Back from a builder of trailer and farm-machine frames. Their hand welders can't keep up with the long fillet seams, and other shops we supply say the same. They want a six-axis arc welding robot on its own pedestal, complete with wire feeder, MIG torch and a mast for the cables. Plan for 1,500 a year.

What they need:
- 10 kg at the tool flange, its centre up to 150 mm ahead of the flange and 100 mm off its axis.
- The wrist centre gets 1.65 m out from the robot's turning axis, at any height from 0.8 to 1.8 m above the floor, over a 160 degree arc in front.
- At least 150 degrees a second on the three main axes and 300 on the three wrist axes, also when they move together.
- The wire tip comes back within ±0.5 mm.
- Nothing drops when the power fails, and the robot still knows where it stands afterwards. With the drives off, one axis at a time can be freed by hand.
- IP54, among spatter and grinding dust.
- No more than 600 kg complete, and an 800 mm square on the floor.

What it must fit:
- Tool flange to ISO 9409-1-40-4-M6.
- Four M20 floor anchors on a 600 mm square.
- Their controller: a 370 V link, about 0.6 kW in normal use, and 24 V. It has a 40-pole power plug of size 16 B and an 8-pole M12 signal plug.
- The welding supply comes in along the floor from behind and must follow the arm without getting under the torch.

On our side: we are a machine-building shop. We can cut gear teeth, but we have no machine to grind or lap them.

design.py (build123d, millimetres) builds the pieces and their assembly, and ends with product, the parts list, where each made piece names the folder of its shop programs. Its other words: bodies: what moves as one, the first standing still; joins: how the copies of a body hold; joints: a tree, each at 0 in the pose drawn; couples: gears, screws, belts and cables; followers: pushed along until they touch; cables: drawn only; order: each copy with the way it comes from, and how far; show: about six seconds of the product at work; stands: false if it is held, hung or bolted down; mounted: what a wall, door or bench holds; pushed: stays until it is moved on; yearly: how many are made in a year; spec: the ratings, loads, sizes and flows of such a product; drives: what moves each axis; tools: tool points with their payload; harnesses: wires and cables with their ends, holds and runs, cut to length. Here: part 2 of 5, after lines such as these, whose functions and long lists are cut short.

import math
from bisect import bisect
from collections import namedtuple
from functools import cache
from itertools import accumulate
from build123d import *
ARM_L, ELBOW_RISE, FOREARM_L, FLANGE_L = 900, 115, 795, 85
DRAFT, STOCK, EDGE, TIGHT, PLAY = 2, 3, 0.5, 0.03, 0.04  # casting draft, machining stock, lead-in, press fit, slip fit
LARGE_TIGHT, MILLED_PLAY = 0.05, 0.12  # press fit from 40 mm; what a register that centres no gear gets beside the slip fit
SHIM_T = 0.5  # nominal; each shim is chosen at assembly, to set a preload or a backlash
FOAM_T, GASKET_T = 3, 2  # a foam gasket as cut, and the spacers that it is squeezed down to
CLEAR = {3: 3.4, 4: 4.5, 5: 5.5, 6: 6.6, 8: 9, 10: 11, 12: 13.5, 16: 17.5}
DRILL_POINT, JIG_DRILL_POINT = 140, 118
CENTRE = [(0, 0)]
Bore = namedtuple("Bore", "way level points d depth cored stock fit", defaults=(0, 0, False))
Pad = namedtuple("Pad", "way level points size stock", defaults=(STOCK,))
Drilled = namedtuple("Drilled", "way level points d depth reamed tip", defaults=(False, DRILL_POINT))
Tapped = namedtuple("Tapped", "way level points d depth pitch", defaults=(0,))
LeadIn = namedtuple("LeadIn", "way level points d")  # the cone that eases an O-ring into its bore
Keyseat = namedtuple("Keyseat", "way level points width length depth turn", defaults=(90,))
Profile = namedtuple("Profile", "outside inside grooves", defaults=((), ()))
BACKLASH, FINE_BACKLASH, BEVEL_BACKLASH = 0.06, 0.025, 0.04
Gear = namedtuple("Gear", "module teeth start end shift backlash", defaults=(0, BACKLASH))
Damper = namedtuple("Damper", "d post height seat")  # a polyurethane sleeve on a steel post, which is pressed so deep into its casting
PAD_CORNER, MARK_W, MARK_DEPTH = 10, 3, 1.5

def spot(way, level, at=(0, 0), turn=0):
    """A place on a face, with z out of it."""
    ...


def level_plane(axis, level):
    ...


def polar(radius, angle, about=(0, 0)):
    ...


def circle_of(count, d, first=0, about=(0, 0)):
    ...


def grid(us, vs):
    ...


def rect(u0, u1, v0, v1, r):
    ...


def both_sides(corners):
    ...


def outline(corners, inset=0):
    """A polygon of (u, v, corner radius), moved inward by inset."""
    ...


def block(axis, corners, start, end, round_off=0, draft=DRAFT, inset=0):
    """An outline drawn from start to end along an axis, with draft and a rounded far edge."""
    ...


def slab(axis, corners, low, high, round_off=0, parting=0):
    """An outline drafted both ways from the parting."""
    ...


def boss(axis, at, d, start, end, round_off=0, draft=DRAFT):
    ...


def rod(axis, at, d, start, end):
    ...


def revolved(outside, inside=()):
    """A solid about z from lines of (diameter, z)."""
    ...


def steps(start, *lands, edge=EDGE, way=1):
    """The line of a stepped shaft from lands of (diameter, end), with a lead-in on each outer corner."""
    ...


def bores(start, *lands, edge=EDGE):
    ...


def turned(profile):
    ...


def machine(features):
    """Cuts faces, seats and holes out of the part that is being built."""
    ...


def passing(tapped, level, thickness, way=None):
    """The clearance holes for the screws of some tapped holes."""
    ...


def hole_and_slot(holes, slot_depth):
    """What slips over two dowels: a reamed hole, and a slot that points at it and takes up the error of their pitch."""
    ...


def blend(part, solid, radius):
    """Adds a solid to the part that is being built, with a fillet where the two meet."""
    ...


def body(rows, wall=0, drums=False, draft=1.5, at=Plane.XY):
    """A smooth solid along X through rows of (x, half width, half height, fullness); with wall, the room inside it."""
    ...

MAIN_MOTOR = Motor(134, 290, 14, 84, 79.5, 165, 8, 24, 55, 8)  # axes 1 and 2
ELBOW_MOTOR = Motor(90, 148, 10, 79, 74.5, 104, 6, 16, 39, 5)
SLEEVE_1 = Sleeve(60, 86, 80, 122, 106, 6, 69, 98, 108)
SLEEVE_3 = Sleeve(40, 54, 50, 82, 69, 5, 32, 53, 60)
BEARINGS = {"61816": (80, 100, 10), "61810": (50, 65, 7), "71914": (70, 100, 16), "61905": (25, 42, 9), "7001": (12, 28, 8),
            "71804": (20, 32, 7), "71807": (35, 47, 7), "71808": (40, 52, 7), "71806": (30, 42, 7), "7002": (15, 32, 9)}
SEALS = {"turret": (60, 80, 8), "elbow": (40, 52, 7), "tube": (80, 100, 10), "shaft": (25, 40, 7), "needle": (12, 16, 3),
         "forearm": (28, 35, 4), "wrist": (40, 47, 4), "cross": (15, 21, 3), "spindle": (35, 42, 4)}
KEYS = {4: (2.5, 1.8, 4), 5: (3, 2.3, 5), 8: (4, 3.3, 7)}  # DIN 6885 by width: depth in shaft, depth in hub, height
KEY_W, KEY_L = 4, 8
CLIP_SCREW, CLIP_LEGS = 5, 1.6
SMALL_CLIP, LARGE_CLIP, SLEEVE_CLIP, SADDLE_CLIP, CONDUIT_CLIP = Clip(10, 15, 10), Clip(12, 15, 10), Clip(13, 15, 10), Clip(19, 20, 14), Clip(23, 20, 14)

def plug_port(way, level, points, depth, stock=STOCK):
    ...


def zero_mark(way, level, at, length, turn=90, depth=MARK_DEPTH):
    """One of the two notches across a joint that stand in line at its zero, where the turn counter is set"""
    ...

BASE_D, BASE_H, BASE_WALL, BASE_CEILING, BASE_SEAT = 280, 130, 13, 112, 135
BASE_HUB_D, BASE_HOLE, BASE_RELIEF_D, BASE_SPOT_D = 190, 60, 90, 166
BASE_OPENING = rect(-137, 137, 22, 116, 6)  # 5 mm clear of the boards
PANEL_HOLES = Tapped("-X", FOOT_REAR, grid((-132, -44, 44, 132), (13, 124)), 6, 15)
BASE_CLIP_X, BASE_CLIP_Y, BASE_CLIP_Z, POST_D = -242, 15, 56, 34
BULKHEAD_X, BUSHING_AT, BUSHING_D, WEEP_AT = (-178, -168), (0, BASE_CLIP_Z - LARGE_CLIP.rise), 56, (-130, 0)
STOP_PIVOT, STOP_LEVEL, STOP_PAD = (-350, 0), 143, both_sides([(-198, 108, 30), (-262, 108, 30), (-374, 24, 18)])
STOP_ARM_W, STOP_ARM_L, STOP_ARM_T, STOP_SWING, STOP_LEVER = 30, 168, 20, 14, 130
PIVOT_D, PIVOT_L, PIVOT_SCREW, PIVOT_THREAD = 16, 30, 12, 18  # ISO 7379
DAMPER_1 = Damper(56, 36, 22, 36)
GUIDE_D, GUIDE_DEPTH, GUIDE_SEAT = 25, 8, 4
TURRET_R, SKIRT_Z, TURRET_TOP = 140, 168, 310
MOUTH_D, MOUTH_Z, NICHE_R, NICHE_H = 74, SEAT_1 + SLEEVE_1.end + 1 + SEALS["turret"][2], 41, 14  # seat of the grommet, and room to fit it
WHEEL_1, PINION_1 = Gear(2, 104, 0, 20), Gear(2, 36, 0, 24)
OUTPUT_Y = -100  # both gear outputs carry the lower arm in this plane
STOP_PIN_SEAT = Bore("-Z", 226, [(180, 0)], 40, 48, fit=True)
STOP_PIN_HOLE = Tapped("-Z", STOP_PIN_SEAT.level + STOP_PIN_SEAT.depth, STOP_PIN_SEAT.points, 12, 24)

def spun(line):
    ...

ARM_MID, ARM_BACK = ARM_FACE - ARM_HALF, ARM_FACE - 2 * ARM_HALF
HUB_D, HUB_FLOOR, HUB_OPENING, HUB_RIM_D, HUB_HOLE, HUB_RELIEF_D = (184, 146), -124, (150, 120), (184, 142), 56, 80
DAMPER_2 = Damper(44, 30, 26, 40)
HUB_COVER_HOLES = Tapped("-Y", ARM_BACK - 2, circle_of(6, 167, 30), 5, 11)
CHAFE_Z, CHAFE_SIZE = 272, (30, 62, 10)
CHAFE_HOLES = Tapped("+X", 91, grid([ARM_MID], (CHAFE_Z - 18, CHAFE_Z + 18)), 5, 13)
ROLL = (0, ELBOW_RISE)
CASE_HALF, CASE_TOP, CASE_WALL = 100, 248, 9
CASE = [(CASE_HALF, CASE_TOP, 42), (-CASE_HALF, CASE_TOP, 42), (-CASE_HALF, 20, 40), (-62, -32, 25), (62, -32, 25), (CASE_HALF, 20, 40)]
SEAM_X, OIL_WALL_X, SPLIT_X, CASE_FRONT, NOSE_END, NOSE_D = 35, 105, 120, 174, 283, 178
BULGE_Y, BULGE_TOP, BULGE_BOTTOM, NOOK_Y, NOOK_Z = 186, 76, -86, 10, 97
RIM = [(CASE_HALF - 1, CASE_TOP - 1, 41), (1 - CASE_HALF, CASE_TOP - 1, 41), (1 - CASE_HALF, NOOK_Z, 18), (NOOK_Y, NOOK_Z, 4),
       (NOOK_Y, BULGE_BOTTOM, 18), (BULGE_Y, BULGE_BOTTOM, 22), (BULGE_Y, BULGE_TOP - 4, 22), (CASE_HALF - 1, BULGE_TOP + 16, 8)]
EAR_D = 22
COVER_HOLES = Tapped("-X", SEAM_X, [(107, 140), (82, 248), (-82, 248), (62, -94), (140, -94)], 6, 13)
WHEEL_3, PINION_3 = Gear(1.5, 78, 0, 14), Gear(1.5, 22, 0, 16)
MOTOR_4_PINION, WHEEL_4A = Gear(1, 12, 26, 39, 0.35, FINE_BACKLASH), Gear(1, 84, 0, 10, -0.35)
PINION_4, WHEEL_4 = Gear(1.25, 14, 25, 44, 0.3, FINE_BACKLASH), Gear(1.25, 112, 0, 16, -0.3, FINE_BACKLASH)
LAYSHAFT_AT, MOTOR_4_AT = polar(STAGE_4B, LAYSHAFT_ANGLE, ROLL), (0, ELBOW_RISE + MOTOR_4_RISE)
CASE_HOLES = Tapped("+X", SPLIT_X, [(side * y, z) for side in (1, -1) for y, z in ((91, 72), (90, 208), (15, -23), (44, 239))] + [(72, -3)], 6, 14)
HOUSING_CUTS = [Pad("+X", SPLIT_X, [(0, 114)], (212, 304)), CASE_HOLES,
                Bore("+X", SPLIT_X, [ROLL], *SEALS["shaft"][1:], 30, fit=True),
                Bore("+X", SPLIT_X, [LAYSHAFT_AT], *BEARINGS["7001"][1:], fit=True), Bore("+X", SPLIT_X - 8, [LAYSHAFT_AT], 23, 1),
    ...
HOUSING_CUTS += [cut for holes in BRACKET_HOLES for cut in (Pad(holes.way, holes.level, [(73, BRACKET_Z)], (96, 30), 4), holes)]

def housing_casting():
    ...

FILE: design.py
def make_arm_housing():
    with BuildPart() as part:
        add(housing_casting())
        machine(HOUSING_CUTS)
    return part.part


GEAR_ROOM_X, FLANGE_4_X, SCALLOP_D = 158, 138, 24
TUBE_BEARINGS_X, NOSE_BORE = (172, 254), 92
# The stop post of axis 3 is a fuse. Its ductile shank bears the drive's peak torque at 250 MPa, and in a run-in at speed bends at 9 to 16 kN,
# which presses the long seat with 150 MPa at most. It is then driven out from behind, and replaced.
DAMPER_3_AT, DAMPER_3, POST_3_FOOT, POST_3_L = (224, 0), Damper(34, 20, 52, 48), 24, 60
LUG_3 = rect(-82.5, -22, -30, 79, 11)
DAMPER_3_SEAT = Bore("-Y", -76, [DAMPER_3_AT], POST_3_FOOT, DAMPER_3.seat + 4, fit=True)
CASE_PLUG, CASE_DRAIN = plug_port("+Z", CASE_TOP - 4, [(142, 0)], 22, 5), plug_port("+X", CASE_FRONT - 2, [(34, 4)], 11)
NOSE_RIBS = [rect(-6, 6, ELBOW_RISE - 94, ELBOW_RISE - 76, 4), rect(76, 91, ELBOW_RISE - 8, ELBOW_RISE + 8, 4)]
GEAR_CASE_CUTS = [Pad("-X", SPLIT_X, [(0, 114)], (212, 304)), passing(CASE_HOLES, SPLIT_X, FLANGE_4_X - SPLIT_X, "-X"),
                  *hole_and_slot(CASE_DOWELS._replace(way="-X"), CASE_DOWELS.depth + 1),
                  Bore("-X", GEAR_ROOM_X, [LAYSHAFT_AT], *BEARINGS["7001"][1:], fit=True), Bore("-X", GEAR_ROOM_X + 8, [LAYSHAFT_AT], 23, 1),
                  Bore("-X", GEAR_ROOM_X, [ROLL], BEARINGS["71914"][1], TUBE_BEARINGS_X[0] + 16 - GEAR_ROOM_X, NOSE_BORE, fit=True),
                  Bore("+X", NOSE_END, [ROLL], NOSE_D + 10, 0, NOSE_BORE, STOCK), zero_mark("+X", NOSE_END, (0, ELBOW_RISE - NOSE_D / 2), 12),
                  Bore("+X", NOSE_END, [ROLL], BEARINGS["71914"][1], NOSE_END - TUBE_BEARINGS_X[1], NOSE_BORE, fit=True),
                  Bore("-Y", DAMPER_3_SEAT.level, [DAMPER_3_AT], DAMPER_3.d + 2, 0, 0, STOCK + 1), DAMPER_3_SEAT, *CASE_PLUG, *CASE_DRAIN]


@cache
def gear_case_skin():
    with BuildPart() as part:
        add(block("X", CASE, SPLIT_X - STOCK, CASE_FRONT, 5))
        blend(part, boss("X", ROLL, NOSE_D, GEAR_ROOM_X, NOSE_END + STOCK, 5, draft=1.5), 4)
        add([block("X", rib, GEAR_ROOM_X + 10, NOSE_END + 2, draft=1) for rib in NOSE_RIBS])
        for y, z in CASE_HOLES.points:
            outward = math.degrees(math.atan2(z - ELBOW_RISE, y))
            add(boss("X", polar(4, outward, (y, z)), SCALLOP_D + 3, CASE_FRONT + 1, FLANGE_4_X, 2), mode=Mode.SUBTRACT)
        add(block("X", LUG_3, SPLIT_X - STOCK, DAMPER_3_AT[0] + 22, 4))
    return part.solid()


@cache
def gear_case_room():
    with BuildPart() as part:
        add([boss("X", at, d, SPLIT_X - STOCK - 1, GEAR_ROOM_X, 2) for at, d in ((ROLL, 154), (LAYSHAFT_AT, 78), (MOTOR_4_AT, 44))])
        add(boss("X", LAYSHAFT_AT, 90, SPLIT_X - STOCK - 1, FLANGE_4_X - 3.5, 2))
        add(block("X", rect(-68, 50, -4, 28, 12), SPLIT_X - STOCK - 1, GEAR_ROOM_X + 6, 4))  # sump
        add(block("X", rect(-12, 12, 16, 50, 4), SPLIT_X - STOCK - 1, GEAR_ROOM_X - 3, 2))  # leads the oil down into it
        add(boss("X", (-50, 203), 42, SPLIT_X - STOCK - 1, GEAR_ROOM_X + 6, 4))
        add(spot("+X", 0, ROLL) * revolved([(NOSE_BORE, SPLIT_X), (NOSE_BORE, 194), (150, 200), (146, 244), (NOSE_BORE, 248), (NOSE_BORE, NOSE_END + 5)]))
    return part.part


def make_gear_case():
    with BuildPart() as part:
        add(gear_case_skin())
        add(gear_case_room(), mode=Mode.SUBTRACT)
        machine(GEAR_CASE_CUTS)
    return part.part


# ---------------------------------------------------------------- elbow cover
COVER_WALL, COVER_BACK, COVER_ROUND = 3, -175, 12
COVER_X = SEAM_X - GASKET_T
COVER_END = [(94, CASE_TOP - 6, 38), (-94, CASE_TOP - 6, 38), (-94, NOOK_Z + 3, 17), (NOOK_Y + 3, NOOK_Z + 3, 7),
             (NOOK_Y + 3, -52, 17), (BULGE_Y - 22, -52, 20), (BULGE_Y - 22, BULGE_TOP - 4, 17), (94, BULGE_TOP + 12.6, 11)]
COVER_SIDE = [(60, -200, 0), (-84, -200, 0), (-156, 70, 160), (-142, 330, 0), (60, 330, 0)]


@cache
def cover_body(wall=0):
    with BuildPart() as part:
        loft([level_plane("X", COVER_X) * outline(RIM, wall), level_plane("X", COVER_BACK) * outline(COVER_END, wall)], ruled=True)
        add(block("Y", COVER_SIDE, -2 * CASE_HALF, 2 * BULGE_Y, draft=0, inset=wall), mode=Mode.INTERSECT)
        fillet([e for e in part.edges() if e.bounding_box().max.X < -60 and not (abs((e % 0.5).Y) > 0.999 and -40 < e.center().Z < NOOK_Z)], COVER_ROUND - wall)
    return part.solid()


def cover_ears():
    with BuildPart() as part:
        add([boss("X", at, EAR_D, COVER_X, COVER_X - COVER_WALL) for at in COVER_HOLES.points])
        add([boss("X", at, CLEAR[6] + 0.3, COVER_X - COVER_WALL, COVER_X) for at in COVER_HOLES.points], mode=Mode.SUBTRACT)
    return part.part


# The notch stands 1 to 3 mm off the gear drum. A bead of sealant closes that gap; it is no piece
def cover_notch():
    return block("X", rect(NOOK_Y - 4, NOOK_Y + 12, -31, 70, 0), COVER_X + 1, -120, draft=1)


def make_elbow_cover():
    with BuildPart() as part:
        add([cover_body(), cover_ears()])
        add([cover_body(COVER_WALL), cover_notch()], mode=Mode.SUBTRACT)
    return part.part


# ---------------------------------------------------------------- forearm tube
JOINT_X, FORK_HALF_W, FORK_HALF_H = -160, 77, 68  # the wrist's joint face, from the wrist centre
TUBE_END = FOREARM_L + JOINT_X
TUBE_ROWS = [(312, 56, 56, 2), (430, 51, 51, 2), (540, 46, 46, 2), (560, 48, 47, 2.1), (582, 64, 58, 3), (604, 75, 66.5, 4.4), (620, FORK_HALF_W, FORK_HALF_H, 4.5), (TUBE_END + STOCK, FORK_HALF_W, FORK_HALF_H, 4.5)]
JOURNAL_X, COLLAR_X, COLLAR_D, SLEEVE_SEAT = 156, NOSE_END + 2, 170, 72
JOURNAL = steps(JOURNAL_X, (70, TUBE_BEARINGS_X[1] + 16), (SLEEVE_SEAT + LARGE_TIGHT, COLLAR_X), (COLLAR_D, COLLAR_X + 20), edge=1)[:-1]
JOURNAL[2:2] = [(70, TUBE_BEARINGS_X[0] + 16), (69, TUBE_BEARINGS_X[0] + 19), (69, TUBE_BEARINGS_X[1] - 3), (70, TUBE_BEARINGS_X[1])]
COLLAR = [(0, JOURNAL_X - STOCK, 0), (38, JOURNAL_X - STOCK, 0), (38, 262, 3), (43, 267, 3), (43, COLLAR_X - 4, 3), (COLLAR_D / 2 + 2, COLLAR_X - 2, 0),
          (COLLAR_D / 2 + 2, 307, 14), (57, 318, 14), (55.5, 332, 0), (50, 336, 0), (0, 336, 0)]
TUBE_BORE = [(40, JOURNAL_X - 5), (40, 286), (94, 318), (78, 545), (78, 574), (30, 580), (30, TUBE_END)]
SPUR = Gear(1.25, 40, 0, 10)
HYPOID_OFFSET, PINION_Y = 30, 40
PINIONS_AT = [(PINION_Y, -HYPOID_OFFSET), (-PINION_Y, HYPOID_OFFSET)]
SPUR_FLOOR, SPUR_ROOM_D, SHAFT_BEARING_X = 604, 58, 592
WRIST_HOLES = Tapped("-X", JOINT_X, [(62, 26), (32, 55), (-62, -26), (-32, -55)], 8, 18)
WRIST_GRIP = 18
SHAFT_KEEPERS = Tapped("+X", SHAFT_BEARING_X + BEARINGS["61905"][2], circle_of(2, 48, 53), 4, 9)
GUIDE_PINS = Drilled("+X", TUBE_END, [(56, 48), (-56, -48)], 6, 8, True)  # they hold the centres of both spur pairs
INDEX_HOLE = Drilled("-Z", -COLLAR_D / 2, [(COLLAR_X + 8, 0)], 6, 10, True, JIG_DRILL_POINT)  # its pin stands at the gear case's notch when axis 4 is at zero
WHEEL_4_HOLES = Tapped("-X", JOURNAL_X, circle_of(8, 55), 6, 15)
TUBE_CUTS = [Pad("+X", TUBE_END, CENTRE, (164, 146)), Bore("+X", SHAFT_KEEPERS.level, CENTRE, 57, 0, 30, STOCK),
             Bore("+X", SHAFT_KEEPERS.level, CENTRE, *BEARINGS["61905"][1:], 30, fit=True), Bore("+X", SHAFT_BEARING_X, CENTRE, SEALS["forearm"][1], SEALS["forearm"][2] + 2, 30, fit=True),
             SHAFT_KEEPERS, passing(WRIST_HOLES, TUBE_END, WRIST_GRIP, "+X"), *hole_and_slot(GUIDE_PINS, GUIDE_PINS.depth + 1), WHEEL_4_HOLES, INDEX_HOLE]
ALONG_X = spot("+X", 0)


@cache
def tube_skin():
    with BuildPart() as part:
        add(body(TUBE_ROWS))
        add(ALONG_X * Rot(0, 0, 90) * spun(COLLAR))
    return part.solid()


@cache
def tube_room():
    with BuildPart() as part:
        add(ALONG_X * revolved(TUBE_BORE))
        add([rod("X", at, SPUR_ROOM_D, SPUR_FLOOR, TUBE_END + 5) for at in CENTRE + PINIONS_AT])
        for y, z in WRIST_HOLES.points:  # pockets for the heads of the wrist screws
            pocket = rect(math.hypot(y, z) - 8, 100, -9, 9, 8)
            add(Rot(math.degrees(math.atan2(z, y)), 0, 0) * block("X", pocket, 565, TUBE_END - WRIST_GRIP, draft=0))
    return part.part


def make_forearm_tube():
    with BuildPart() as part:
        add(tube_skin())
        add(tube_room(), mode=Mode.SUBTRACT)
        add(ALONG_X * revolved([(200, JOURNAL_X - 5), (200, JOURNAL[-1][1])], [(0, JOURNAL_X - 5), (0, JOURNAL_X), *JOURNAL]), mode=Mode.SUBTRACT)
        machine(TUBE_CUTS)
    return part.part


# ---------------------------------------------------------------- wrist fork and tilt housing
SEALING_T = 3  # the plate takes the thrust of both hypoid pinions
FORK_X = JOINT_X + SEALING_T
FORK_ROWS = [(FORK_X - STOCK, FORK_HALF_W, FORK_HALF_H, 4.5), (-130, FORK_HALF_W - 1, FORK_HALF_H, 4.5), (-104, 68, 62, 5), (-80, 63, 60, 6), (-45, 62, 62, 7), (-8, 61, 66, 7)]
HEAD_D, CHEEK_Y, SLOT_HALF, SLOT_X = 138, 64, 27.5, -70
WHEEL_ROOM_D, CHEEK_FLOOR, HUB_BOSS_D, HUB_BOSS_Y = 110, 33, 66, 40
PINION_SEAT_X = -82
SIDE_COVER_HOLES = [Tapped(way, level, circle_of(8, 124, 22.5), 4, 9) for way, level in (("+Y", CHEEK_Y), ("-Y", -CHEEK_Y))]
RETAINER_HOLES = Tapped("+Y", HUB_BOSS_Y, circle_of(4, 56), 4, 8.5)
SLEEVE_Y, SLEEVE_FLANGE, SLEEVE_PILOT, HUB_CORE = -42, 4, 43, 37
SLEEVE_HOLES = Tapped("-Y", SLEEVE_Y + SLEEVE_FLANGE + SHIM_T, circle_of(4, 53), 4, 6.6)
FORK_PLUGS = [plug_port("+Y", 62, [(-96, 2)], 34, 9), plug_port("+Y", 69, [(-123, 22)], 23, 9), plug_port("+Y", 58, [(-72, -40)], 11, 9)]
FORK_PAD, FORK_RIBS_X, FORK_RIB_W, FORK_RIB_Y = rect(-124, -109, -32, 6, 4), (-133, -145), 6, 80
FORK_PAD_HOLES = Tapped("+Y", 77, grid([-116.5], (-24, -2)), CLIP_SCREW, 10)  # for a clip of the user's hose
# Two drillings join each wheel room to the oil room with the plugs: oil runs through one while air leaves by the other.
OIL_WAYS = Drilled("-X", FORK_X, [(side * PINION_Y, side * z) for side in (1, -1) for z in (3, 28)], 12, 115)
FORK_SLOT = Pad("+Z", -HEAD_D / 2 - 1, [(SLOT_X + 80, 0)], (160, 2 * SLOT_HALF), HEAD_D + 2)
FORK_CUTS = [Pad("-X", FORK_X, CENTRE, (164, 146)), Bore("-X", FORK_X, PINIONS_AT, BEARINGS["71804"][1], PINION_SEAT_X - FORK_X, 26, fit=True),
             Bore("-X", PINION_SEAT_X, PINIONS_AT, 28, 3), Drilled("-X", FORK_X, PINIONS_AT, 19, -22 - FORK_X), OIL_WAYS,
             WRIST_HOLES._replace(level=FORK_X), GUIDE_PINS._replace(way="-X", level=FORK_X, depth=9), zero_mark("+Z", HEAD_D / 2, (0, SLOT_HALF + 6), 20, depth=2)]
FORK_CUTS += [cut for holes in SIDE_COVER_HOLES for cut in (Bore(holes.way, holes.level, CENTRE, HEAD_D + 2, 0, WHEEL_ROOM_D, STOCK),
                                                            Bore(holes.way, holes.level, CENTRE, WHEEL_ROOM_D + 3, 7, WHEEL_ROOM_D, fit=True),
                                                            LeadIn(holes.way, holes.level, CENTRE, WHEEL_ROOM_D + 3), holes)]
FORK_CUTS += [Bore("+Y", HUB_BOSS_Y, CENTRE, HUB_BOSS_D + 4, 0, HUB_CORE, 2), Bore("+Y", HUB_BOSS_Y, CENTRE, BEARINGS["71807"][1], 14, HUB_CORE, fit=True),
              RETAINER_HOLES, FORK_PAD_HOLES, *(cut for port in FORK_PLUGS for cut in port), Bore("+Y", -SLOT_HALF, CENTRE, SLEEVE_PILOT, 15, HUB_CORE, fit=True),
              Bore("-Y", SLEEVE_HOLES.level, CENTRE, HUB_BOSS_D + 4, 0, HUB_CORE, 5), SLEEVE_HOLES]


@cache
def fork_skin():
    with BuildPart() as part:
        add(body([(x, h, w, n) for x, w, h, n in FORK_ROWS], at=Plane.XZ))
        add([boss("Y", (0, 0), HEAD_D, 1, side * (CHEEK_Y + 2), 3, draft=1.2) for side in (1, -1)])
        add(block("Y", FORK_PAD, CHEEK_Y, FORK_PAD_HOLES.level, 1.5))
        add([block("Y", rect(x - FORK_RIB_W / 2, x + FORK_RIB_W / 2, FORK_PAD[0][1], FORK_PAD[2][1], 2.5), FORK_HALF_W - 6, FORK_RIB_Y, 1.5) for x in FORK_RIBS_X])
    return part.solid()


@cache
def fork_room():
    with BuildPart() as part:
        for side in (1, -1):
            add(boss("Y", (0, 0), WHEEL_ROOM_D, side * (CHEEK_Y + 3), side * CHEEK_FLOOR, 3, draft=0))
            add(boss("Y", (0, 0), HUB_BOSS_D, side * (CHEEK_FLOOR - 1), side * (HUB_BOSS_Y + 2)), mode=Mode.SUBTRACT)
        add(block("Z", rect(SLOT_X, 90, -SLOT_HALF, SLOT_HALF, PAD_CORNER), -75, 75, draft=0, inset=STOCK))
        add(rod("Y", (0, 0), HUB_CORE, -CHEEK_Y, CHEEK_Y))
        add([rod("X", at, 26, FORK_X - 5, PINION_SEAT_X) for at in PINIONS_AT])
        add(block("X", [(-50, -44, 14), (4, -40, 8), (14, -4, 8), (48, -6, 8), (50, 44, 14), (-4, 40, 8), (-14, 4, 8), (-48, 6, 8)], FORK_X - 5, PINION_SEAT_X, 4, draft=0))  # oil room
    return part.part


def make_wrist_fork():
    with BuildPart() as part:
        add(fork_skin())
        add(fork_room(), mode=Mode.SUBTRACT)
        machine([FORK_SLOT, *FORK_CUTS])
    return part.part


TILT_HALF, TILT_FRONT, TILT_NOSE = SLOT_HALF - 1, 64, 34
TILT_SIDE = both_sides([(TILT_FRONT + STOCK, TILT_NOSE, 3), (-44, 50, 42)])
SPINDLE_BEARINGS_X = (28, 59)
CAP_HOLES = Tapped("+X", TILT_FRONT, grid((-19, 19), (-26, 26)), 4, 10.5)
TRUNNION_HOLES = Tapped("+Y", TILT_HALF - 2, [polar(12, a) for a in (85, 140, 220, 275)], 5, 11)
TRUNNION_DOWEL = Drilled("+Y", TILT_HALF - 2, [(-12, 0)], 5, 8, True)
TILT_CUTS = [Pad("+Y", TILT_HALF, [(10, 0)], (124, 104)), Bore("+Y", TILT_HALF, CENTRE, BEARINGS["71807"][0], 2, fit=True), TRUNNION_HOLES, TRUNNION_DOWEL,
             zero_mark("+Y", TILT_HALF, (0, 40), 14),
             Pad("-Y", -TILT_HALF, [(10, 0)], (124, 104)), Bore("-Y", -TILT_HALF, CENTRE, *BEARINGS["71808"][1:], 26, fit=True),
             Bore("-Y", 7 - TILT_HALF, CENTRE, 48, 1, 26), Bore("-Y", 7 - TILT_HALF, CENTRE, 42, 10, 26),
             Pad("+X", TILT_FRONT, CENTRE, (68, 80)), Bore("+X", TILT_FRONT, CENTRE, BEARINGS["71806"][1], TILT_FRONT - SPINDLE_BEARINGS_X[0], 34, fit=True),
             Bore("+X", SPINDLE_BEARINGS_X[0], CENTRE, 39.8, 21.5, 34), CAP_HOLES]


@cache
def tilt_skin():
    return slab("Y", TILT_SIDE, -TILT_HALF - 2, TILT_HALF + 2)


@cache
def tilt_room():
    with BuildPart() as part:
        add([rod("X", (0, 0), 34, 6.5, TILT_FRONT + 4), rod("X", (0, 0), 21, -6, 10), rod("Y", (0, 0), 26, 4, -TILT_HALF - 4)])
    return part.part


def make_tilt_housing():
    with BuildPart() as part:
        add(tilt_skin())
        add(tilt_room(), mode=Mode.SUBTRACT)
        machine(TILT_CUTS)
    return part.part


# The last stages of axes 4 to 6, whose play reaches the torch, are of steel that is hardened and tempered in the bar: the spurs to 350 HB,
# the hypoids and bevels to 450 HB. Their seats are ground first and their teeth are cut last, on those seats, so that no quench distorts them.
# The fast stages are case-hardened, with backlash enough for the quench; the last stage divides it by 8 or 20.
# This takes the place of grinding and lapping the flanks
def toothed(gear):
    """A cylinder with involute teeth, one of them on +x."""
    r = gear.module * gear.teeth / 2
    base, root, tip = r * math.cos(math.radians(20)), r + (gear.shift - 1.25) * gear.module, r + (gear.shift + 1) * gear.module
    thick = gear.module * (math.pi / 2 + 2 * gear.shift * math.tan(math.radians(20))) - gear.backlash

    def involute(radius):
        angle = math.acos(min(1, base / radius))
        return math.tan(angle) - angle

    def flank(radius, side):
        return polar(radius, side * math.degrees(thick / 2 / r + involute(r) - involute(radius)))

    low = max(root, base)
    edges = [Edge.make_line(flank(tip, -1), flank(tip, 1)), Edge.make_line(flank(root, 1), Vector(flank(root, -1)).rotate(Axis.Z, 360 / gear.teeth))]
    for side in (1, -1):
        edges.append(Edge.make_three_point_arc(*(flank(radius, side) for radius in (low, (low + tip) / 2, tip))))
        if low > root:
            edges.append(Edge.make_line(flank(root, side), flank(low, side)))
    rim = Wire.combine([Pos(0, 0, gear.start) * Rot(0, 0, 360 * k / gear.teeth) * e for k in range(gear.teeth) for e in edges], 1e-5)[0]
    return Solid.extrude(Face(rim), (0, 0, gear.end - gear.start))


def tip_d(gear):
    return gear.module * (gear.teeth + 2 + 2 * gear.shift)


def meshed(first, turn, direction, second):
    """How the second gear is turned to stand in mesh with the first, from which it lies in that direction."""
    return direction + 180 + 180 / second.teeth + (direction - turn) * first.teeth / second.teeth


def keyway_top(bore, width):
    return bore / 2 + KEYS[width][1]


def keyway(bore, width, start=-100, end=100):
    return block("Z", rect(0, keyway_top(bore, width), -width / 2, width / 2, 0), start, end, draft=0)


def keyseat(d, z):
    return Keyseat("+X", d / 2 + TIGHT, [(0, z)], KEY_W, KEY_L, KEYS[KEY_W][0] + TIGHT)


Round = namedtuple("Round", "profile cuts gear key", defaults=((), None, None))


def round_piece(sizes):
    """A turned piece with its teeth, keyway and holes."""
    with BuildPart() as part:
        add(turned(sizes.profile))
        if gear := sizes.gear:
            core = rod("Z", (0, 0), tip_d(gear) - 5 * gear.module, gear.start, gear.end)
            add(rod("Z", (0, 0), tip_d(gear) + 2, gear.start, gear.end) - core, mode=Mode.SUBTRACT)
            add(toothed(gear) - core)
        if sizes.key:
            add(keyway(*sizes.key), mode=Mode.SUBTRACT)
        machine(sizes.cuts)
    return part.part


def sleeve_holes(sleeve):
    return Tapped("+Z", sleeve.face, circle_of(6, sleeve.pcd), sleeve.screw, 11)


def centre_wheel(gear, sleeve):
    return Round(Profile(steps(0, (tip_d(gear), gear.end), edge=0), bores(0, (sleeve.seat, gear.end))), [passing(sleeve_holes(sleeve), gear.end, gear.end)], gear)


def hub_gear(gear, hub_d, length, bore, key=KEY_W):
    hub = steps(gear.end - 1, (hub_d, length))[-2:]
    return Round(Profile([*steps(0, (tip_d(gear), gear.end), edge=0), (hub_d, gear.end), *hub], bores(0, (bore, length))), (), gear, (bore, key))


CENTRE_WHEEL_1, CENTRE_WHEEL_3 = centre_wheel(WHEEL_1, SLEEVE_1), centre_wheel(WHEEL_3, SLEEVE_3)
# The motor pinions go on at 150 degrees C, so that no pressing force passes through the motors' bearings.
PINION_3_TIGHT = 0.02
MOTOR_PINION_1 = hub_gear(PINION_1, 44, 40, MAIN_MOTOR.shaft - TIGHT, MAIN_MOTOR.key)
MOTOR_PINION_3 = hub_gear(PINION_3, 27, 28, ELBOW_MOTOR.shaft - PINION_3_TIGHT, ELBOW_MOTOR.key)
ROLL_WHEEL_X, LAYSHAFT_X, LAY_WHEEL_X, LAY_SEAT = 138, 112, 122.5, 14
ROLL_WHEEL_L, LAY_SHOULDER = TUBE_BEARINGS_X[0] - ROLL_WHEEL_X - SHIM_T, GEAR_ROOM_X - LAYSHAFT_X
ROLL_WHEEL = Round(Profile([*steps(0, (tip_d(WHEEL_4), WHEEL_4.end), edge=0), (80, WHEEL_4.end), *steps(0, (80, ROLL_WHEEL_L))[-2:]],
                           bores(0, (BEARINGS["61905"][1], 10), (SEALS["forearm"][1], JOURNAL_X - ROLL_WHEEL_X), (BEARINGS["71914"][0], ROLL_WHEEL_L))),
                   [passing(WHEEL_4_HOLES, 0, JOURNAL_X - ROLL_WHEEL_X, "-Z")], WHEEL_4)
LAYSHAFT = Round(Profile([*steps(0, (12, BEARINGS["7001"][2] + SHIM_T), (LAY_SEAT + TIGHT, 22.5), (15, PINION_4.start + 1))[:-2], *steps(PINION_4.start - 1, (15, PINION_4.start), (tip_d(PINION_4), PINION_4.end), (15, LAY_SHOULDER), edge=0)[1:],
                          (12, LAY_SHOULDER), *steps(LAY_SHOULDER, (12, 54))[-2:]]), [keyseat(LAY_SEAT, 16)], PINION_4)
LAY_WHEEL = hub_gear(WHEEL_4A, 24, 12, LAY_SEAT)
SEAL_SLEEVE = Round(Profile(steps(TUBE_BEARINGS_X[1] + 16, (SEALS["tube"][0], COLLAR_X), edge=1), bores(TUBE_BEARINGS_X[1] + 16, (SLEEVE_SEAT, COLLAR_X))))
SHAFT_5_X, SHAFT_6_X, SPUR_5_X, SPUR_6_X, SPUR_L, THRUST_T = 85, 65, 619, 621, 23, 2
SHAFT_5_D, SHAFT_6_D, PULLEY_5_BORE, REAR_BEARING_X, NEEDLE = 25, 12, 24, 138, (12, 16, 10)
NEEDLES_X = (SHAFT_5_X + SEALS["needle"][2], SPUR_5_X - NEEDLE[2])
DRIVE_TUBE = Round(Profile(steps(SHAFT_5_X, (PULLEY_5_BORE + TIGHT, 103), (SHAFT_5_D, REAR_BEARING_X + BEARINGS["61905"][2]), (SEALS["forearm"][0], SHAFT_BEARING_X), (SHAFT_5_D, SPUR_5_X)),
                           bores(SHAFT_5_X, (NEEDLE[1], NEEDLES_X[0] + NEEDLE[2]), (14, NEEDLES_X[1]), (NEEDLE[1], SPUR_5_X))),
                   [keyseat(PULLEY_5_BORE, 97), keyseat(SHAFT_5_D, 608)])
DRIVE_SHAFT = Round(Profile(steps(SHAFT_6_X, (SHAFT_6_D, SPUR_6_X + SPUR_L))), [keyseat(SHAFT_6_D, 73), keyseat(SHAFT_6_D, 632)])
TUBE_GEAR, WRIST_GEAR = hub_gear(SPUR, 32, SPUR_5_X - SHAFT_KEEPERS.level, SHAFT_5_D - TIGHT), hub_gear(SPUR, 22, SPUR_L, SHAFT_6_D - TIGHT)


def make_centre_wheel_1():
    return round_piece(CENTRE_WHEEL_1)


def make_centre_wheel_3():
    return round_piece(CENTRE_WHEEL_3)


def make_motor_pinion_1():
    return round_piece(MOTOR_PINION_1)


def make_motor_pinion_3():
    return round_piece(MOTOR_PINION_3)


def make_roll_wheel():
    return round_piece(ROLL_WHEEL)


def make_layshaft():
    return round_piece(LAYSHAFT)


def make_lay_wheel():
    return round_piece(LAY_WHEEL)


def make_seal_sleeve():
    return round_piece(SEAL_SLEEVE)


def make_drive_tube():
    return round_piece(DRIVE_TUBE)


def make_drive_shaft():
    return round_piece(DRIVE_SHAFT)


def make_tube_gear():
    return round_piece(TUBE_GEAR)


@cache
def make_wrist_gear():
    return round_piece(WRIST_GEAR)


# Hypoid pairs of 3 to 60 teeth. The wheel's flanks are generated by the pinion's, and crowned so that they bear in the middle.
# The shim behind each wheel closes the mesh to 0.01 mm at its tightest place. The pinion is cylindrical
HYPOID_STARTS, HYPOID_TEETH, HYPOID_PITCH, HYPOID_FLANK = 3, 60, 4, 30
THREAD_D, THREAD_DEPTH, THREAD_LAND, THREAD_X, THREAD_L = 17.5, 2.25, 1, -50, 26
THREAD_PHASE = THREAD_X % HYPOID_PITCH * 360 / (HYPOID_STARTS * HYPOID_PITCH)
CROWN_D, CROWN_BORE, CROWN_T, CROWN_RECESS, WORKING_DEPTH, CROWN_PILOT = 104, 82, 9, 4, 2, 12
GAP_DEPTH, GAP_STATIONS, CROWNING = 2.25, (40.5, 43.5, 46.5, 49.5, 52.5), 0.02
CROWN_Y, CROWN_SEAT = PINION_Y + THREAD_D / 2 - WORKING_DEPTH, CROWN_RECESS - SHIM_T
PINION_SHIM_X = FORK_X + BEARINGS["71804"][2]
PINION_END = SPUR_6_X + SPUR.end - FOREARM_L - SPUR_L
HYPOID_PINION = Round(Profile(steps(PINION_END, (SHAFT_6_D, PINION_END + SPUR_L), (20, PINION_SHIM_X + SHIM_T), (23, PINION_SEAT_X - 7), (20, PINION_SEAT_X + 1), (THREAD_D, THREAD_X + THREAD_L)),
                              (), [(THREAD_D - 2 * THREAD_DEPTH - 0.2, THREAD_D, THREAD_X - 10, THREAD_X)]), [keyseat(SHAFT_6_D, PINION_END + 11)])
HYPOID_WHEEL = Round(Profile(steps(-CROWN_T, (CROWN_D, 0), edge=0.3), bores(-CROWN_T, (CROWN_PILOT, -CROWN_RECESS), (CROWN_BORE, 0), edge=0.3)),
                     [passing(TRUNNION_HOLES, -CROWN_RECESS, CROWN_T - CROWN_RECESS, "+Z"), TRUNNION_DOWEL._replace(way="+Z", level=-CROWN_RECESS, depth=6)])
TRUNNION_END = CROWN_Y - TRUNNION_HOLES.level
TRUNNION = Round(Profile(steps(1 - CROWN_T, (CROWN_PILOT - TIGHT, -CROWN_SEAT), (39, CROWN_Y - HUB_BOSS_Y), (BEARINGS["71807"][0], TRUNNION_END))),
                 [passing(TRUNNION_HOLES, TRUNNION_END, TRUNNION_END + CROWN_SEAT, "+Z"), TRUNNION_DOWEL._replace(way="+Z", level=TRUNNION_END, depth=TRUNNION_END + 4)])
# Axis 5 runs in two angular contact bearings, face to face. The trunnion's screws clamp the 71807 against this spacer and the tilt housing,
# and the retainer holds its outer ring against the wheel's thrust. The sleeve holds the 71808 the other way, and its shim sets the preload.
TRUNNION_SPACER = Round(Profile(steps(TILT_HALF, (SEALS["wrist"][0], CHEEK_FLOOR)), bores(TILT_HALF, (BEARINGS["71807"][0] + PLAY, CHEEK_FLOOR), edge=0.3)))
CROSS_BEARINGS_Y, CROSS_SEAL_Y = (SLEEVE_Y, -30), SLEEVE_Y + BEARINGS["7001"][2] + SHIM_T
HUB_6_L = CROWN_Y + CROWN_SEAT + SLEEVE_Y
WHEEL_HUB = Round(Profile(steps(0, (34, HUB_6_L - 1), (19, HUB_6_L)), bores(0, (CROWN_PILOT - TIGHT, HUB_6_L))),
                  [Tapped("-Z", 0, TRUNNION_HOLES.points, TRUNNION_HOLES.d, HUB_6_L + 1)], None, (CROWN_PILOT, KEY_W))
SLEEVE_D = 62

BEARING_SLEEVE = Round(Profile(steps(0, (SLEEVE_D, SLEEVE_FLANGE), (SLEEVE_PILOT - TIGHT, -TILT_HALF - SLEEVE_Y), (BEARINGS["71808"][0], 21.5)),
                               bores(0, BEARINGS["7001"][1:], (24, CROSS_SEAL_Y - SLEEVE_Y), (SEALS["cross"][1], 11.5), (27, CROSS_BEARINGS_Y[1] - SLEEVE_Y), (BEARINGS["7002"][1], 21.5), edge=0.3)),
                       [passing(SLEEVE_HOLES, 0, SLEEVE_FLANGE, "-Z")])


@cache
def make_hypoid_pinion():
    slope, r, mouth = math.tan(math.radians(HYPOID_FLANK)), THREAD_D / 2, (HYPOID_PITCH - THREAD_LAND) / 2
    lead, turns = HYPOID_STARTS * HYPOID_PITCH, range(-HYPOID_STARTS, THREAD_L // HYPOID_PITCH + 1)
    gap = Face(Wire.make_polygon([(r + h, 0, side * (mouth + h * slope)) for h, side in ((0.3, -1), (0.3, 1), (-THREAD_DEPTH, 1), (-THREAD_DEPTH, -1))]))
    one_turn = Solid.sweep(gap, Edge.make_helix(lead, lead, r), is_frenet=True)
    blank, neck = round_piece(HYPOID_PINION), Plane.XY.offset(THREAD_X - 5)
    with BuildPart() as part:
        add(blank.split(neck))
        for k in turns:
            add(Pos(0, 0, THREAD_X + (k + 0.5) * HYPOID_PITCH) * one_turn, mode=Mode.SUBTRACT)
        add(blank.split(neck, Keep.BOTTOM))
    return part.part


def hypoid_flank(side, station, depth):
    """The point of a wheel's flank at y = -station, so deep under its face.
    At each depth the pinion acts as a rack, and touches the wheel where its normal passes through the pitch point."""
    rise, slope = HYPOID_STARTS * HYPOID_PITCH / math.tau, math.tan(math.radians(HYPOID_FLANK))
    pitch_r, height = HYPOID_TEETH * HYPOID_PITCH / math.tau, THREAD_D / 2 - WORKING_DEPTH + depth
    along_tooth = (4 * station - CROWN_D - CROWN_BORE) / (CROWN_D - CROWN_BORE)
    relief = FINE_BACKLASH + CROWNING * ((2 * depth / WORKING_DEPTH - 1) ** 2 + along_tooth ** 2)
    inner, outer = -4 * side, 2 * side
    while abs(outer - inner) > 1e-7:
        u = (inner + outer) / 2
        r, y = math.hypot(u, height), u - HYPOID_OFFSET
        rack = rise * math.atan2(u, height) + side * (THREAD_LAND / 2 + relief + (THREAD_D / 2 - r) * slope)
        x = -(y + pitch_r) / (rise * height / r ** 2 - side * slope * u / r)
        found = polar(math.hypot(x, y), math.degrees(math.atan2(y, x) - (x - rack) / pitch_r))
        inner, outer = (u, outer) if math.hypot(x, y) < CROWN_D * 0.6 and -found[1] < station else (inner, u)
    return Vector(found[0], -station, -depth)


def hypoid_gap(station):
    left, right = ([hypoid_flank(side, station, depth) for depth in (-0.1, WORKING_DEPTH / 2, WORKING_DEPTH)] for side in (1, -1))
    root = Vector((left[2].X + right[2].X) / 2, -station, -GAP_DEPTH)
    return Wire([Edge.make_three_point_arc(*left), Edge.make_three_point_arc(left[2], root, right[2]), Edge.make_three_point_arc(*right[::-1]), Edge.make_line(right[0], left[0])])


@cache
def make_hypoid_wheel():
    gap = Solid.make_loft([hypoid_gap(station) for station in GAP_STATIONS])
    with BuildPart() as part:
        add(round_piece(HYPOID_WHEEL))
        with PolarLocations(0, HYPOID_TEETH):
            add(gap, mode=Mode.SUBTRACT)
    return part.part


# Straight mitre pair, in grease; each gear has the tip of its cones at its origin, and a shim behind it that closes the mesh to 0.02 mm.
BEVEL_MODULE, BEVEL_TEETH, BEVEL_ANGLE, BEVEL_TOE = 2, 18, 45, 0.67
BEVEL_CONE = BEVEL_MODULE * BEVEL_TEETH / 2 / math.sin(math.radians(BEVEL_ANGLE))
SPINDLE_NOSE, SPINDLE_END, BEVEL_FLOOR, BEVEL_RECESS = 14, 14, 13.5, 23.5


def bevel_heel(height, scale=1):
    """(diameter, z) on the back cone, so many modules above the pitch cone."""
    cone, h = math.radians(BEVEL_ANGLE), height * BEVEL_MODULE
    return 2 * scale * (BEVEL_CONE * math.sin(cone) + h * math.cos(cone)), scale * (h * math.sin(cone) - BEVEL_CONE * math.cos(cone))


def bevel_flank():
    """The flank on +y of the gap that lies on +x, as an arc through three points of the involute, from root to tip."""
    cone = math.radians(BEVEL_ANGLE)
    r, ray, points = BEVEL_CONE * math.tan(cone), Vector(math.sin(cone), 0, -math.cos(cone)), []
    thick = BEVEL_MODULE * math.pi / 2 - BEVEL_BACKLASH
    for height in (-1.15, -0.05, 1.1):
        at_pitch, here = math.radians(20), math.acos(min(1, r * math.cos(math.radians(20)) / (r + height * BEVEL_MODULE)))
        tooth = (thick / 2 / r + math.tan(at_pitch) - at_pitch - math.tan(here) + here) / math.cos(cone)
        d, z = bevel_heel(height)
        p = Vector(*polar(d / 2, 180 / BEVEL_TEETH - math.degrees(tooth)), z)
        points.append(p * (BEVEL_CONE / p.dot(ray)))
    return Edge.make_three_point_arc(*points)


def bevel_gear(sizes):
    left = bevel_flank()
    right = left.mirror(Plane.XZ)
    top, root = ((left @ end + right @ end) / 2 for end in (1, 0))
    above = top + (top - root) / 4
    gap = Wire([left, Edge.make_line(left @ 1, above), Edge.make_line(above, right @ 1), right, Edge.make_line(right @ 0, left @ 0)])
    cut = Solid.make_loft([gap.scale(f, about=(0, 0, 0)) for f in (BEVEL_TOE - 0.06, 1.06)], ruled=True)
    with BuildPart() as part:
        add(round_piece(sizes))
        with PolarLocations(0, BEVEL_TEETH):
            add(cut, mode=Mode.SUBTRACT)
    return part.part


BEVEL_RIM = [bevel_heel(-1.5), bevel_heel(1), bevel_heel(1, BEVEL_TOE)]
BEVEL_FACE, CROSS_SHOULDER, BEVEL_BACK = BEVEL_RIM[2][1], CROSS_BEARINGS_Y[1] + BEARINGS["7002"][2] + SHIM_T, SHIM_T - SPINDLE_BEARINGS_X[0]
# The end screw clamps wheel, hub and the 7001's inner ring against the shoulder, on a shim that sets the preload of the bearing pair.
CROSS_THREAD = Tapped("-Z", 1 - CROWN_Y - CROWN_T, CENTRE, 5, 10.5)
CROSS_SHAFT = Round(Profile([*steps(CROSS_THREAD.level, (CROWN_PILOT, CROSS_SEAL_Y), (BEARINGS["7002"][0], CROSS_SHOULDER), (30, 0), edge=0.3)[:-4], (30, CROSS_SHOULDER), *BEVEL_RIM]),
                    [keyseat(CROWN_PILOT, SLEEVE_Y - HUB_6_L / 2), Bore("+Z", BEVEL_FACE, CENTRE, BEVEL_RECESS, BEVEL_FLOOR + BEVEL_FACE), CROSS_THREAD])
BEVEL_GEAR = Round(Profile([(BEVEL_RIM[0][0], BEVEL_BACK), *BEVEL_RIM], bores(BEVEL_BACK, (SPINDLE_NOSE, -BEVEL_FLOOR), (BEVEL_RECESS, BEVEL_FACE))), (), None, (SPINDLE_NOSE, KEY_W))
# Tool flange to ISO 9409-1-40-4-M6.
FLANGE_D, FLANGE_T, FLANGE_RECESS = 50, 8, 25
FLANGE_HOLES, FLANGE_PIN = Tapped("+Z", FLANGE_L, circle_of(4, 40, 45), 6, FLANGE_T + 2), Drilled("+Z", FLANGE_L, [(20, 0)], 6, 5, True)
SPINDLE = Round(Profile(steps(SPINDLE_END, (SPINDLE_NOSE + TIGHT, SPINDLE_BEARINGS_X[0]), (30, SPINDLE_BEARINGS_X[1] + 7), (SEALS["spindle"][0], FLANGE_L - FLANGE_T), (FLANGE_D, FLANGE_L)),
                        (), [(33, SEALS["spindle"][0], FLANGE_L - FLANGE_T - 5, FLANGE_L - FLANGE_T - EDGE)]),  # drill and tap run out in the neck
                [Bore("+Z", FLANGE_L, CENTRE, FLANGE_RECESS, 5, fit=True), FLANGE_HOLES, FLANGE_PIN, Tapped("-Z", SPINDLE_END, CENTRE, 6, 12), keyseat(SPINDLE_NOSE, 21),
                 zero_mark("+X", FLANGE_D / 2, (0, FLANGE_L - FLANGE_T), 6, depth=1)])
# The spacer is faced to the length that preloads its pair of bearings.
SPINDLE_SPACER = Round(Profile(steps(SPINDLE_BEARINGS_X[0] + 7, (41.8, SPINDLE_BEARINGS_X[1]), edge=0.3), bores(SPINDLE_BEARINGS_X[0] + 7, (37, SPINDLE_BEARINGS_X[1]), edge=0.3)))
CAP_T, CAP_SIZE, CAP_CORNER, SEAL_SUNK = 11, (2 * TILT_HALF, 66), 6, 2
CAP_CUTS = [Bore("+Z", CAP_T, CENTRE, 38, CAP_T + 0.5), Bore("+Z", CAP_T, CENTRE, SEALS["spindle"][1], SEALS["spindle"][2] + SEAL_SUNK, 38, fit=True), passing(CAP_HOLES, CAP_T, CAP_T, "+Z"),
            Bore("-Z", 0, CENTRE, BEARINGS["71806"][1], 2, 38, fit=True), zero_mark("+Z", CAP_T, (TILT_HALF, 0), 7, 0, 1)]


def make_cross_shaft():
    return bevel_gear(CROSS_SHAFT)


def make_bevel_gear():
    return bevel_gear(BEVEL_GEAR)


def make_trunnion():
    return round_piece(TRUNNION)


def make_trunnion_spacer():
    return round_piece(TRUNNION_SPACER)


def make_wheel_hub():
    return round_piece(WHEEL_HUB)


def make_bearing_sleeve():
    return round_piece(BEARING_SLEEVE)


def make_flange_spindle():
    return round_piece(SPINDLE)


def make_spindle_spacer():
    return round_piece(SPINDLE_SPACER)


def make_spindle_cap():
    with BuildPart() as part:
        with BuildSketch():
            RectangleRounded(*CAP_SIZE, CAP_CORNER)
        extrude(amount=CAP_T)
        machine(CAP_CUTS)
    return part.part


# ---------------------------------------------------------------- other turned pieces
SIDE_COVER_T, SIDE_RING, SIDE_RING_Z, SIDE_GROOVE, SIDE_DISH = 3, (110, 2), 3.5, 3, (88, 1)
SIDE_COVER = Round(Profile(steps(-6.5, (WHEEL_ROOM_D + 3 - PLAY - MILLED_PLAY, 0), (HEAD_D - 4, SIDE_COVER_T), (112, 6), edge=0.8), [(100, -6.5), (100, 0), (0, 0), (0, 6)],
                           [(SIDE_RING[0], WHEEL_ROOM_D + 3, -SIDE_RING_Z - SIDE_GROOVE / 2, SIDE_GROOVE / 2 - SIDE_RING_Z)]),
                   [passing(SIDE_COVER_HOLES[0], SIDE_COVER_T, SIDE_COVER_T, "+Z"), Bore("+Z", 6, CENTRE, *SIDE_DISH)])
CABLE_BORES = (50, 33)
CABLE_TUBE_1, CABLE_TUBE_3 = (Round(Profile(steps(0, (sleeve.tube + 4, 3), (sleeve.tube + LARGE_TIGHT, 36), (sleeve.tube, length), edge=1), bores(0, (bore, length), edge=1.5)))
                              for sleeve, bore, length in zip((SLEEVE_1, SLEEVE_3), CABLE_BORES, (MOUTH_Z - 1 - BASE_SEAT, NOOK_Y - OUTPUT_Y)))
# The liner keeps the twisting wires off the steel of the tube and the iron of the base, between which its collar lies.
LINER_FOOT, LINER_TOP, LINER_FLANGE = -20, MOUTH_Z - 2 - BASE_SEAT, (BASE_HOLE + 5, 3)
CABLE_LINER = Round(Profile([(51, LINER_FOOT), (51.4, -LINER_FLANGE[1]), (LINER_FLANGE[0], -LINER_FLANGE[1]), (LINER_FLANGE[0], 0),
                             (CABLE_BORES[0] + 0.1, 0), (CABLE_BORES[0] + 0.1, 3), (47.2, LINER_TOP)],
                            [(48.4, LINER_FOOT), (46, LINER_FOOT + 2), (42.6, LINER_TOP - 2), (45, LINER_TOP)]))
# This bushing carries the gland that closes the motor room of the elbow.
GLAND_THREAD = Tapped("-Z", -3, CENTRE, 25, 22, 1.5)
ELBOW_BUSHING = Round(Profile(steps(GLAND_THREAD.level, (40, 0), (CABLE_BORES[1] + 0.1, 16)), bores(GLAND_THREAD.level, (20, 16))), [GLAND_THREAD])
STOP_PIN_L, STOP_PIN_GRIP, VENT_BORE = STOP_PIN_HOLE.level - STOP_LEVEL - 3, 110, 8.5
STOP_PIN = Round(Profile(steps(0, (STOP_PIN_SEAT.d + LARGE_TIGHT, STOP_PIN_L), edge=1), bores(0, (CLEAR[12], STOP_PIN_GRIP), (20, STOP_PIN_L), edge=0)))
BASE_POST, SHOULDER_POST = (Round(Profile(steps(-sizes.seat, (sizes.post + LARGE_TIGHT, sizes.height), edge=1), bores(-sizes.seat, (VENT_BORE, sizes.height), edge=0)))
                            for sizes in (DAMPER_1, DAMPER_2))
SHANK_Z = POST_3_L - DAMPER_3.height
ELBOW_POST = Round(Profile([*steps(-DAMPER_3.seat, (POST_3_FOOT + LARGE_TIGHT, 0), (POST_3_FOOT + 5, 3), edge=1)[:-1], (DAMPER_3.post, SHANK_Z), *steps(SHANK_Z, (DAMPER_3.post, POST_3_L), edge=1)[-2:]]))
STRETCH = 1  # by which a damper is smaller than its post; a bushing is larger than its hole by 1.5 times as much
GUIDE_L = GUIDE_DEPTH + GUIDE_SEAT - 0.5
GUIDE_SLEEVE = Round(Profile(steps(0, (GUIDE_D - 0.1, GUIDE_L)), bores(0, (CLEAR[16], GUIDE_L))))
BUTTON_D, BUTTON_PITCH, BUTTON_L = 12, 0.75, 18
BUTTON_GUARD = Round(Profile(steps(0, (22, 8)), bores(0, (BUTTON_D + 0.4, 2), (19, 8), edge=0.3)))
ADAPTER_T, MOUNT_D, MOUNT_T = 10, 90, 22
MOUNT_HOLES = Tapped("+Z", ADAPTER_T, circle_of(4, 64), 5, ADAPTER_T + 2)
# Each joint from the adapter to torch and sensor has two dowels, so that the tool point outlasts a knock or a refit.
DOWEL_D, DOWEL_L = 5, 12
DOWEL_SEAT = DOWEL_L / 2 + 1
ADAPTER_DOWELS = Drilled("+Z", ADAPTER_T, circle_of(2, 64, 45), DOWEL_D, DOWEL_L / 2, True)
TOOL_ADAPTER = Round(Profile(steps(-4, (FLANGE_RECESS - PLAY, 0), (76, ADAPTER_T))),
                     [passing(FLANGE_HOLES, ADAPTER_T, ADAPTER_T), Bore("+Z", ADAPTER_T, FLANGE_HOLES.points, 11, 6, CLEAR[6]), FLANGE_PIN._replace(level=ADAPTER_T, depth=ADAPTER_T + 1),
                      MOUNT_HOLES, *hole_and_slot(ADAPTER_DOWELS._replace(depth=DOWEL_SEAT), DOWEL_SEAT)])


@cache
def make_side_cover():
    return round_piece(SIDE_COVER)


def make_cable_tube_1():
    return round_piece(CABLE_TUBE_1)


def make_cable_tube_3():
    return round_piece(CABLE_TUBE_3)


def make_stop_pin():
    return round_piece(STOP_PIN)


def make_cable_liner():
    return round_piece(CABLE_LINER)


def make_elbow_bushing():
    return round_piece(ELBOW_BUSHING)


@cache
def make_base_post():
    return round_piece(BASE_POST)


@cache
def make_shoulder_post():
    return round_piece(SHOULDER_POST)


def make_elbow_post():
    return round_piece(ELBOW_POST)


def damper(sizes):
    with BuildPart() as part:
        with BuildSketch():
            Circle(sizes.d / 2)
            Circle((sizes.post - STRETCH) / 2, mode=Mode.SUBTRACT)
        extrude(amount=sizes.height)
    return part.part


@cache
def make_base_damper():
    return damper(DAMPER_1)


@cache
def make_shoulder_damper():
    return damper(DAMPER_2)


def make_elbow_damper():
    return damper(DAMPER_3)


@cache
def make_guide_sleeve():
    return round_piece(GUIDE_SLEEVE)


@cache
def make_button_guard():
    return round_piece(BUTTON_GUARD)


def make_tool_adapter():
    return round_piece(TOOL_ADAPTER)


# ---------------------------------------------------------------- turret grommet
# It closes the frame over the cable tube, and grips the ends of both conduits, each of which leans toward its next clip.
GROMMET_Z, GROMMET_LIP = (MOUTH_Z + 1, TURRET_TOP + 4), 79
CONDUIT_SEATS = [(sizes.d, Pos(*at, sum(GROMMET_Z) / 2) * Rot(lean, 0, 0)) for sizes, at, lean in ((SADDLE_CLIP, (-10, 12), -4), (CONDUIT_CLIP, (5, -15), 45))]


def grommet_blank():
    return revolved([(MOUTH_D, GROMMET_Z[0]), (MOUTH_D + STRETCH, GROMMET_Z[0] + 1), (MOUTH_D + 1.5 * STRETCH, TURRET_TOP), (GROMMET_LIP, TURRET_TOP), (GROMMET_LIP - 1, GROMMET_Z[1])])


def grommet_holes():
    return [place * rod("Z", (0, 0), d, -20, 20) for d, place in CONDUIT_SEATS]


def make_turret_grommet():
    # It is slit from the rim to each hole with a knife when it is fitted
    with BuildPart() as part:
        add(grommet_blank())
        add(grommet_holes(), mode=Mode.SUBTRACT)
    return part.part


# ---------------------------------------------------------------- flat and bent pieces
# rim: corners, or a diameter; holes: (diameter, points); windows: corners; cuts: what is drilled afterwards
Flat = namedtuple("Flat", "thickness rim holes windows cuts", defaults=((), (), ()))


def flat_face(sizes):
    with BuildSketch() as sketch:
        if isinstance(sizes.rim, list):
            add(outline(sizes.rim))
        else:
            Circle(sizes.rim / 2)
        for d, points in sizes.holes:
            with Locations(*points):
                Circle(d / 2, mode=Mode.SUBTRACT)
        for window in sizes.windows:
            add(outline(window), mode=Mode.SUBTRACT)
    return sketch.face()


def flat_piece(sizes):
    with BuildPart() as part:
        extrude(flat_face(sizes), sizes.thickness, dir=(0, 0, 1))
        machine(sizes.cuts)
    return part.part


PANEL_RIM, PANEL_T, LUG_T, SPACER = rect(-150, 150, 3, 133, 8), 4, 4, (6.2, 10, GASKET_T)
POWER_AT, SIGNAL_AT, BATTERY_AT, BOARD_AT, BRAKE_BOARD_AT = (84, 44), (12, 44), (-35, 44), (33, 89), (-101, 89)
BUTTONS_AT = [(u, v) for v in (55, 32) for u in (-78, -101, -124)]  # axes 1 to 6
BOARD_SIZE, BRAKE_BOARD_SIZE, BOARD_T, STANDOFF_L, BOARD_HOLE = (198, 44), (62, 44), 1.6, 8, 3.2
BOARD_HOLES, BRAKE_BOARD_HOLES = grid((-94, -24, 94), (-17, 17)), grid((-26, 26), (-17, 17))
# A bulkhead housing of size 16 B has its screws on 103 x 32, round a window of 86 x 35.
POWER_HOLES = Tapped("-Z", 0, grid((POWER_AT[0] - 51.5, POWER_AT[0] + 51.5), (POWER_AT[1] - 16, POWER_AT[1] + 16)), 4, PANEL_T + 2)
BATTERY_HOLES = Tapped("-Z", 0, grid((BATTERY_AT[0] - 30, BATTERY_AT[0] + 30), BATTERY_AT[1:]), 4, PANEL_T + 2)
STANDOFF_HOLES = Tapped("-Z", 0, [(at[0] + u, at[1] + v) for at, holes in ((BOARD_AT, BOARD_HOLES), (BRAKE_BOARD_AT, BRAKE_BOARD_HOLES)) for u, v in holes], 3, PANEL_T + 2)
CONNECTOR_PANEL = Flat(PANEL_T, PANEL_RIM, [(CLEAR[6], PANEL_HOLES.points)], [rect(POWER_AT[0] - 43, POWER_AT[0] + 43, POWER_AT[1] - 17.5, POWER_AT[1] + 17.5, 2)],
                       [POWER_HOLES, BATTERY_HOLES, STANDOFF_HOLES, Tapped("-Z", 0, [SIGNAL_AT], 16, PANEL_T + 3, 1), Tapped("-Z", 0, BUTTONS_AT, BUTTON_D, PANEL_T + 3, BUTTON_PITCH)])
PANEL_GASKET = Flat(FOAM_T, PANEL_RIM, [(SPACER[1], PANEL_HOLES.points)], [BASE_OPENING])
FITTING_AT, FITTING_TURN, FITTING_PITCH, FITTING_BORE, HUB_COVER_T = (-25, 43), 58, 46, 20, 4
FITTING_HOLES = Tapped("+Z", HUB_COVER_T, circle_of(2, FITTING_PITCH, FITTING_TURN + 90, FITTING_AT), CLIP_SCREW, HUB_COVER_T + 2)
HUB_COVER = Flat(HUB_COVER_T, HUB_RIM_D[0] - 2, [(CLEAR[5], HUB_COVER_HOLES.points), (FITTING_BORE + 4, [FITTING_AT])], (), [FITTING_HOLES])
STOP_ARM = Flat(STOP_ARM_T, rect(-22, STOP_ARM_L + STOP_ARM_W / 2, -STOP_ARM_W / 2, STOP_ARM_W / 2, 14), cuts=[Drilled("+Z", STOP_ARM_T, CENTRE, PIVOT_D + 0.25, STOP_ARM_T + 1)])
SEALING_PLATE = Flat(SEALING_T, rect(-75, 75, -66.5, 66.5, 38), [(CLEAR[8], WRIST_HOLES.points), (28, CENTRE + PINIONS_AT), (GUIDE_PINS.d + 0.4, GUIDE_PINS.points)])
WRIST_DAMPER = Flat(10, rect(-20, 20, -44, 44, 3))
WHEEL_SHIM = Flat(SHIM_T, 34, [(CROWN_PILOT + 0.3, CENTRE), (CLEAR[TRUNNION_HOLES.d], TRUNNION_HOLES.points + TRUNNION_DOWEL.points)])
SLEEVE_SHIM = Flat(SHIM_T, SLEEVE_D, [(SLEEVE_PILOT + 0.5, CENTRE), (CLEAR[SLEEVE_HOLES.d], SLEEVE_HOLES.points)])
BEVEL_SHIM = Flat(SHIM_T, 33, [(SPINDLE_NOSE + 0.5, CENTRE)])
BEARING_RETAINER = Flat(3, [(*at, 16) for at in circle_of(4, 82)], [(43, CENTRE), (CLEAR[RETAINER_HOLES.d], RETAINER_HOLES.points)])
# The bushing is slit from the rim to each hole with a knife when it is fitted
CABLE_BUSHING = Flat(8, BUSHING_D + 1.5 * STRETCH, [(SMALL_CLIP.d, [(0, -BASE_CLIP_Y)]), (LARGE_CLIP.d, [(0, BASE_CLIP_Y)])])
CHAFE_PAD = Flat(CHAFE_SIZE[2], rect(ARM_MID - CHAFE_SIZE[0] / 2, ARM_MID + CHAFE_SIZE[0] / 2, CHAFE_Z - CHAFE_SIZE[1] / 2, CHAFE_Z + CHAFE_SIZE[1] / 2, 6),
                 cuts=[passing(CHAFE_HOLES, CHAFE_SIZE[2], CHAFE_SIZE[2], "+Z")])
# Belts of axes 5 and 6: T5, 300 and 255 long
BELT_PITCH, BELT_W, BELT_ANGLE, SMALL_PULLEY, LARGE_PULLEYS, BELT_CENTRES = 5, 10, 26.5, 16, (48, 32), (64.95, 66.28)
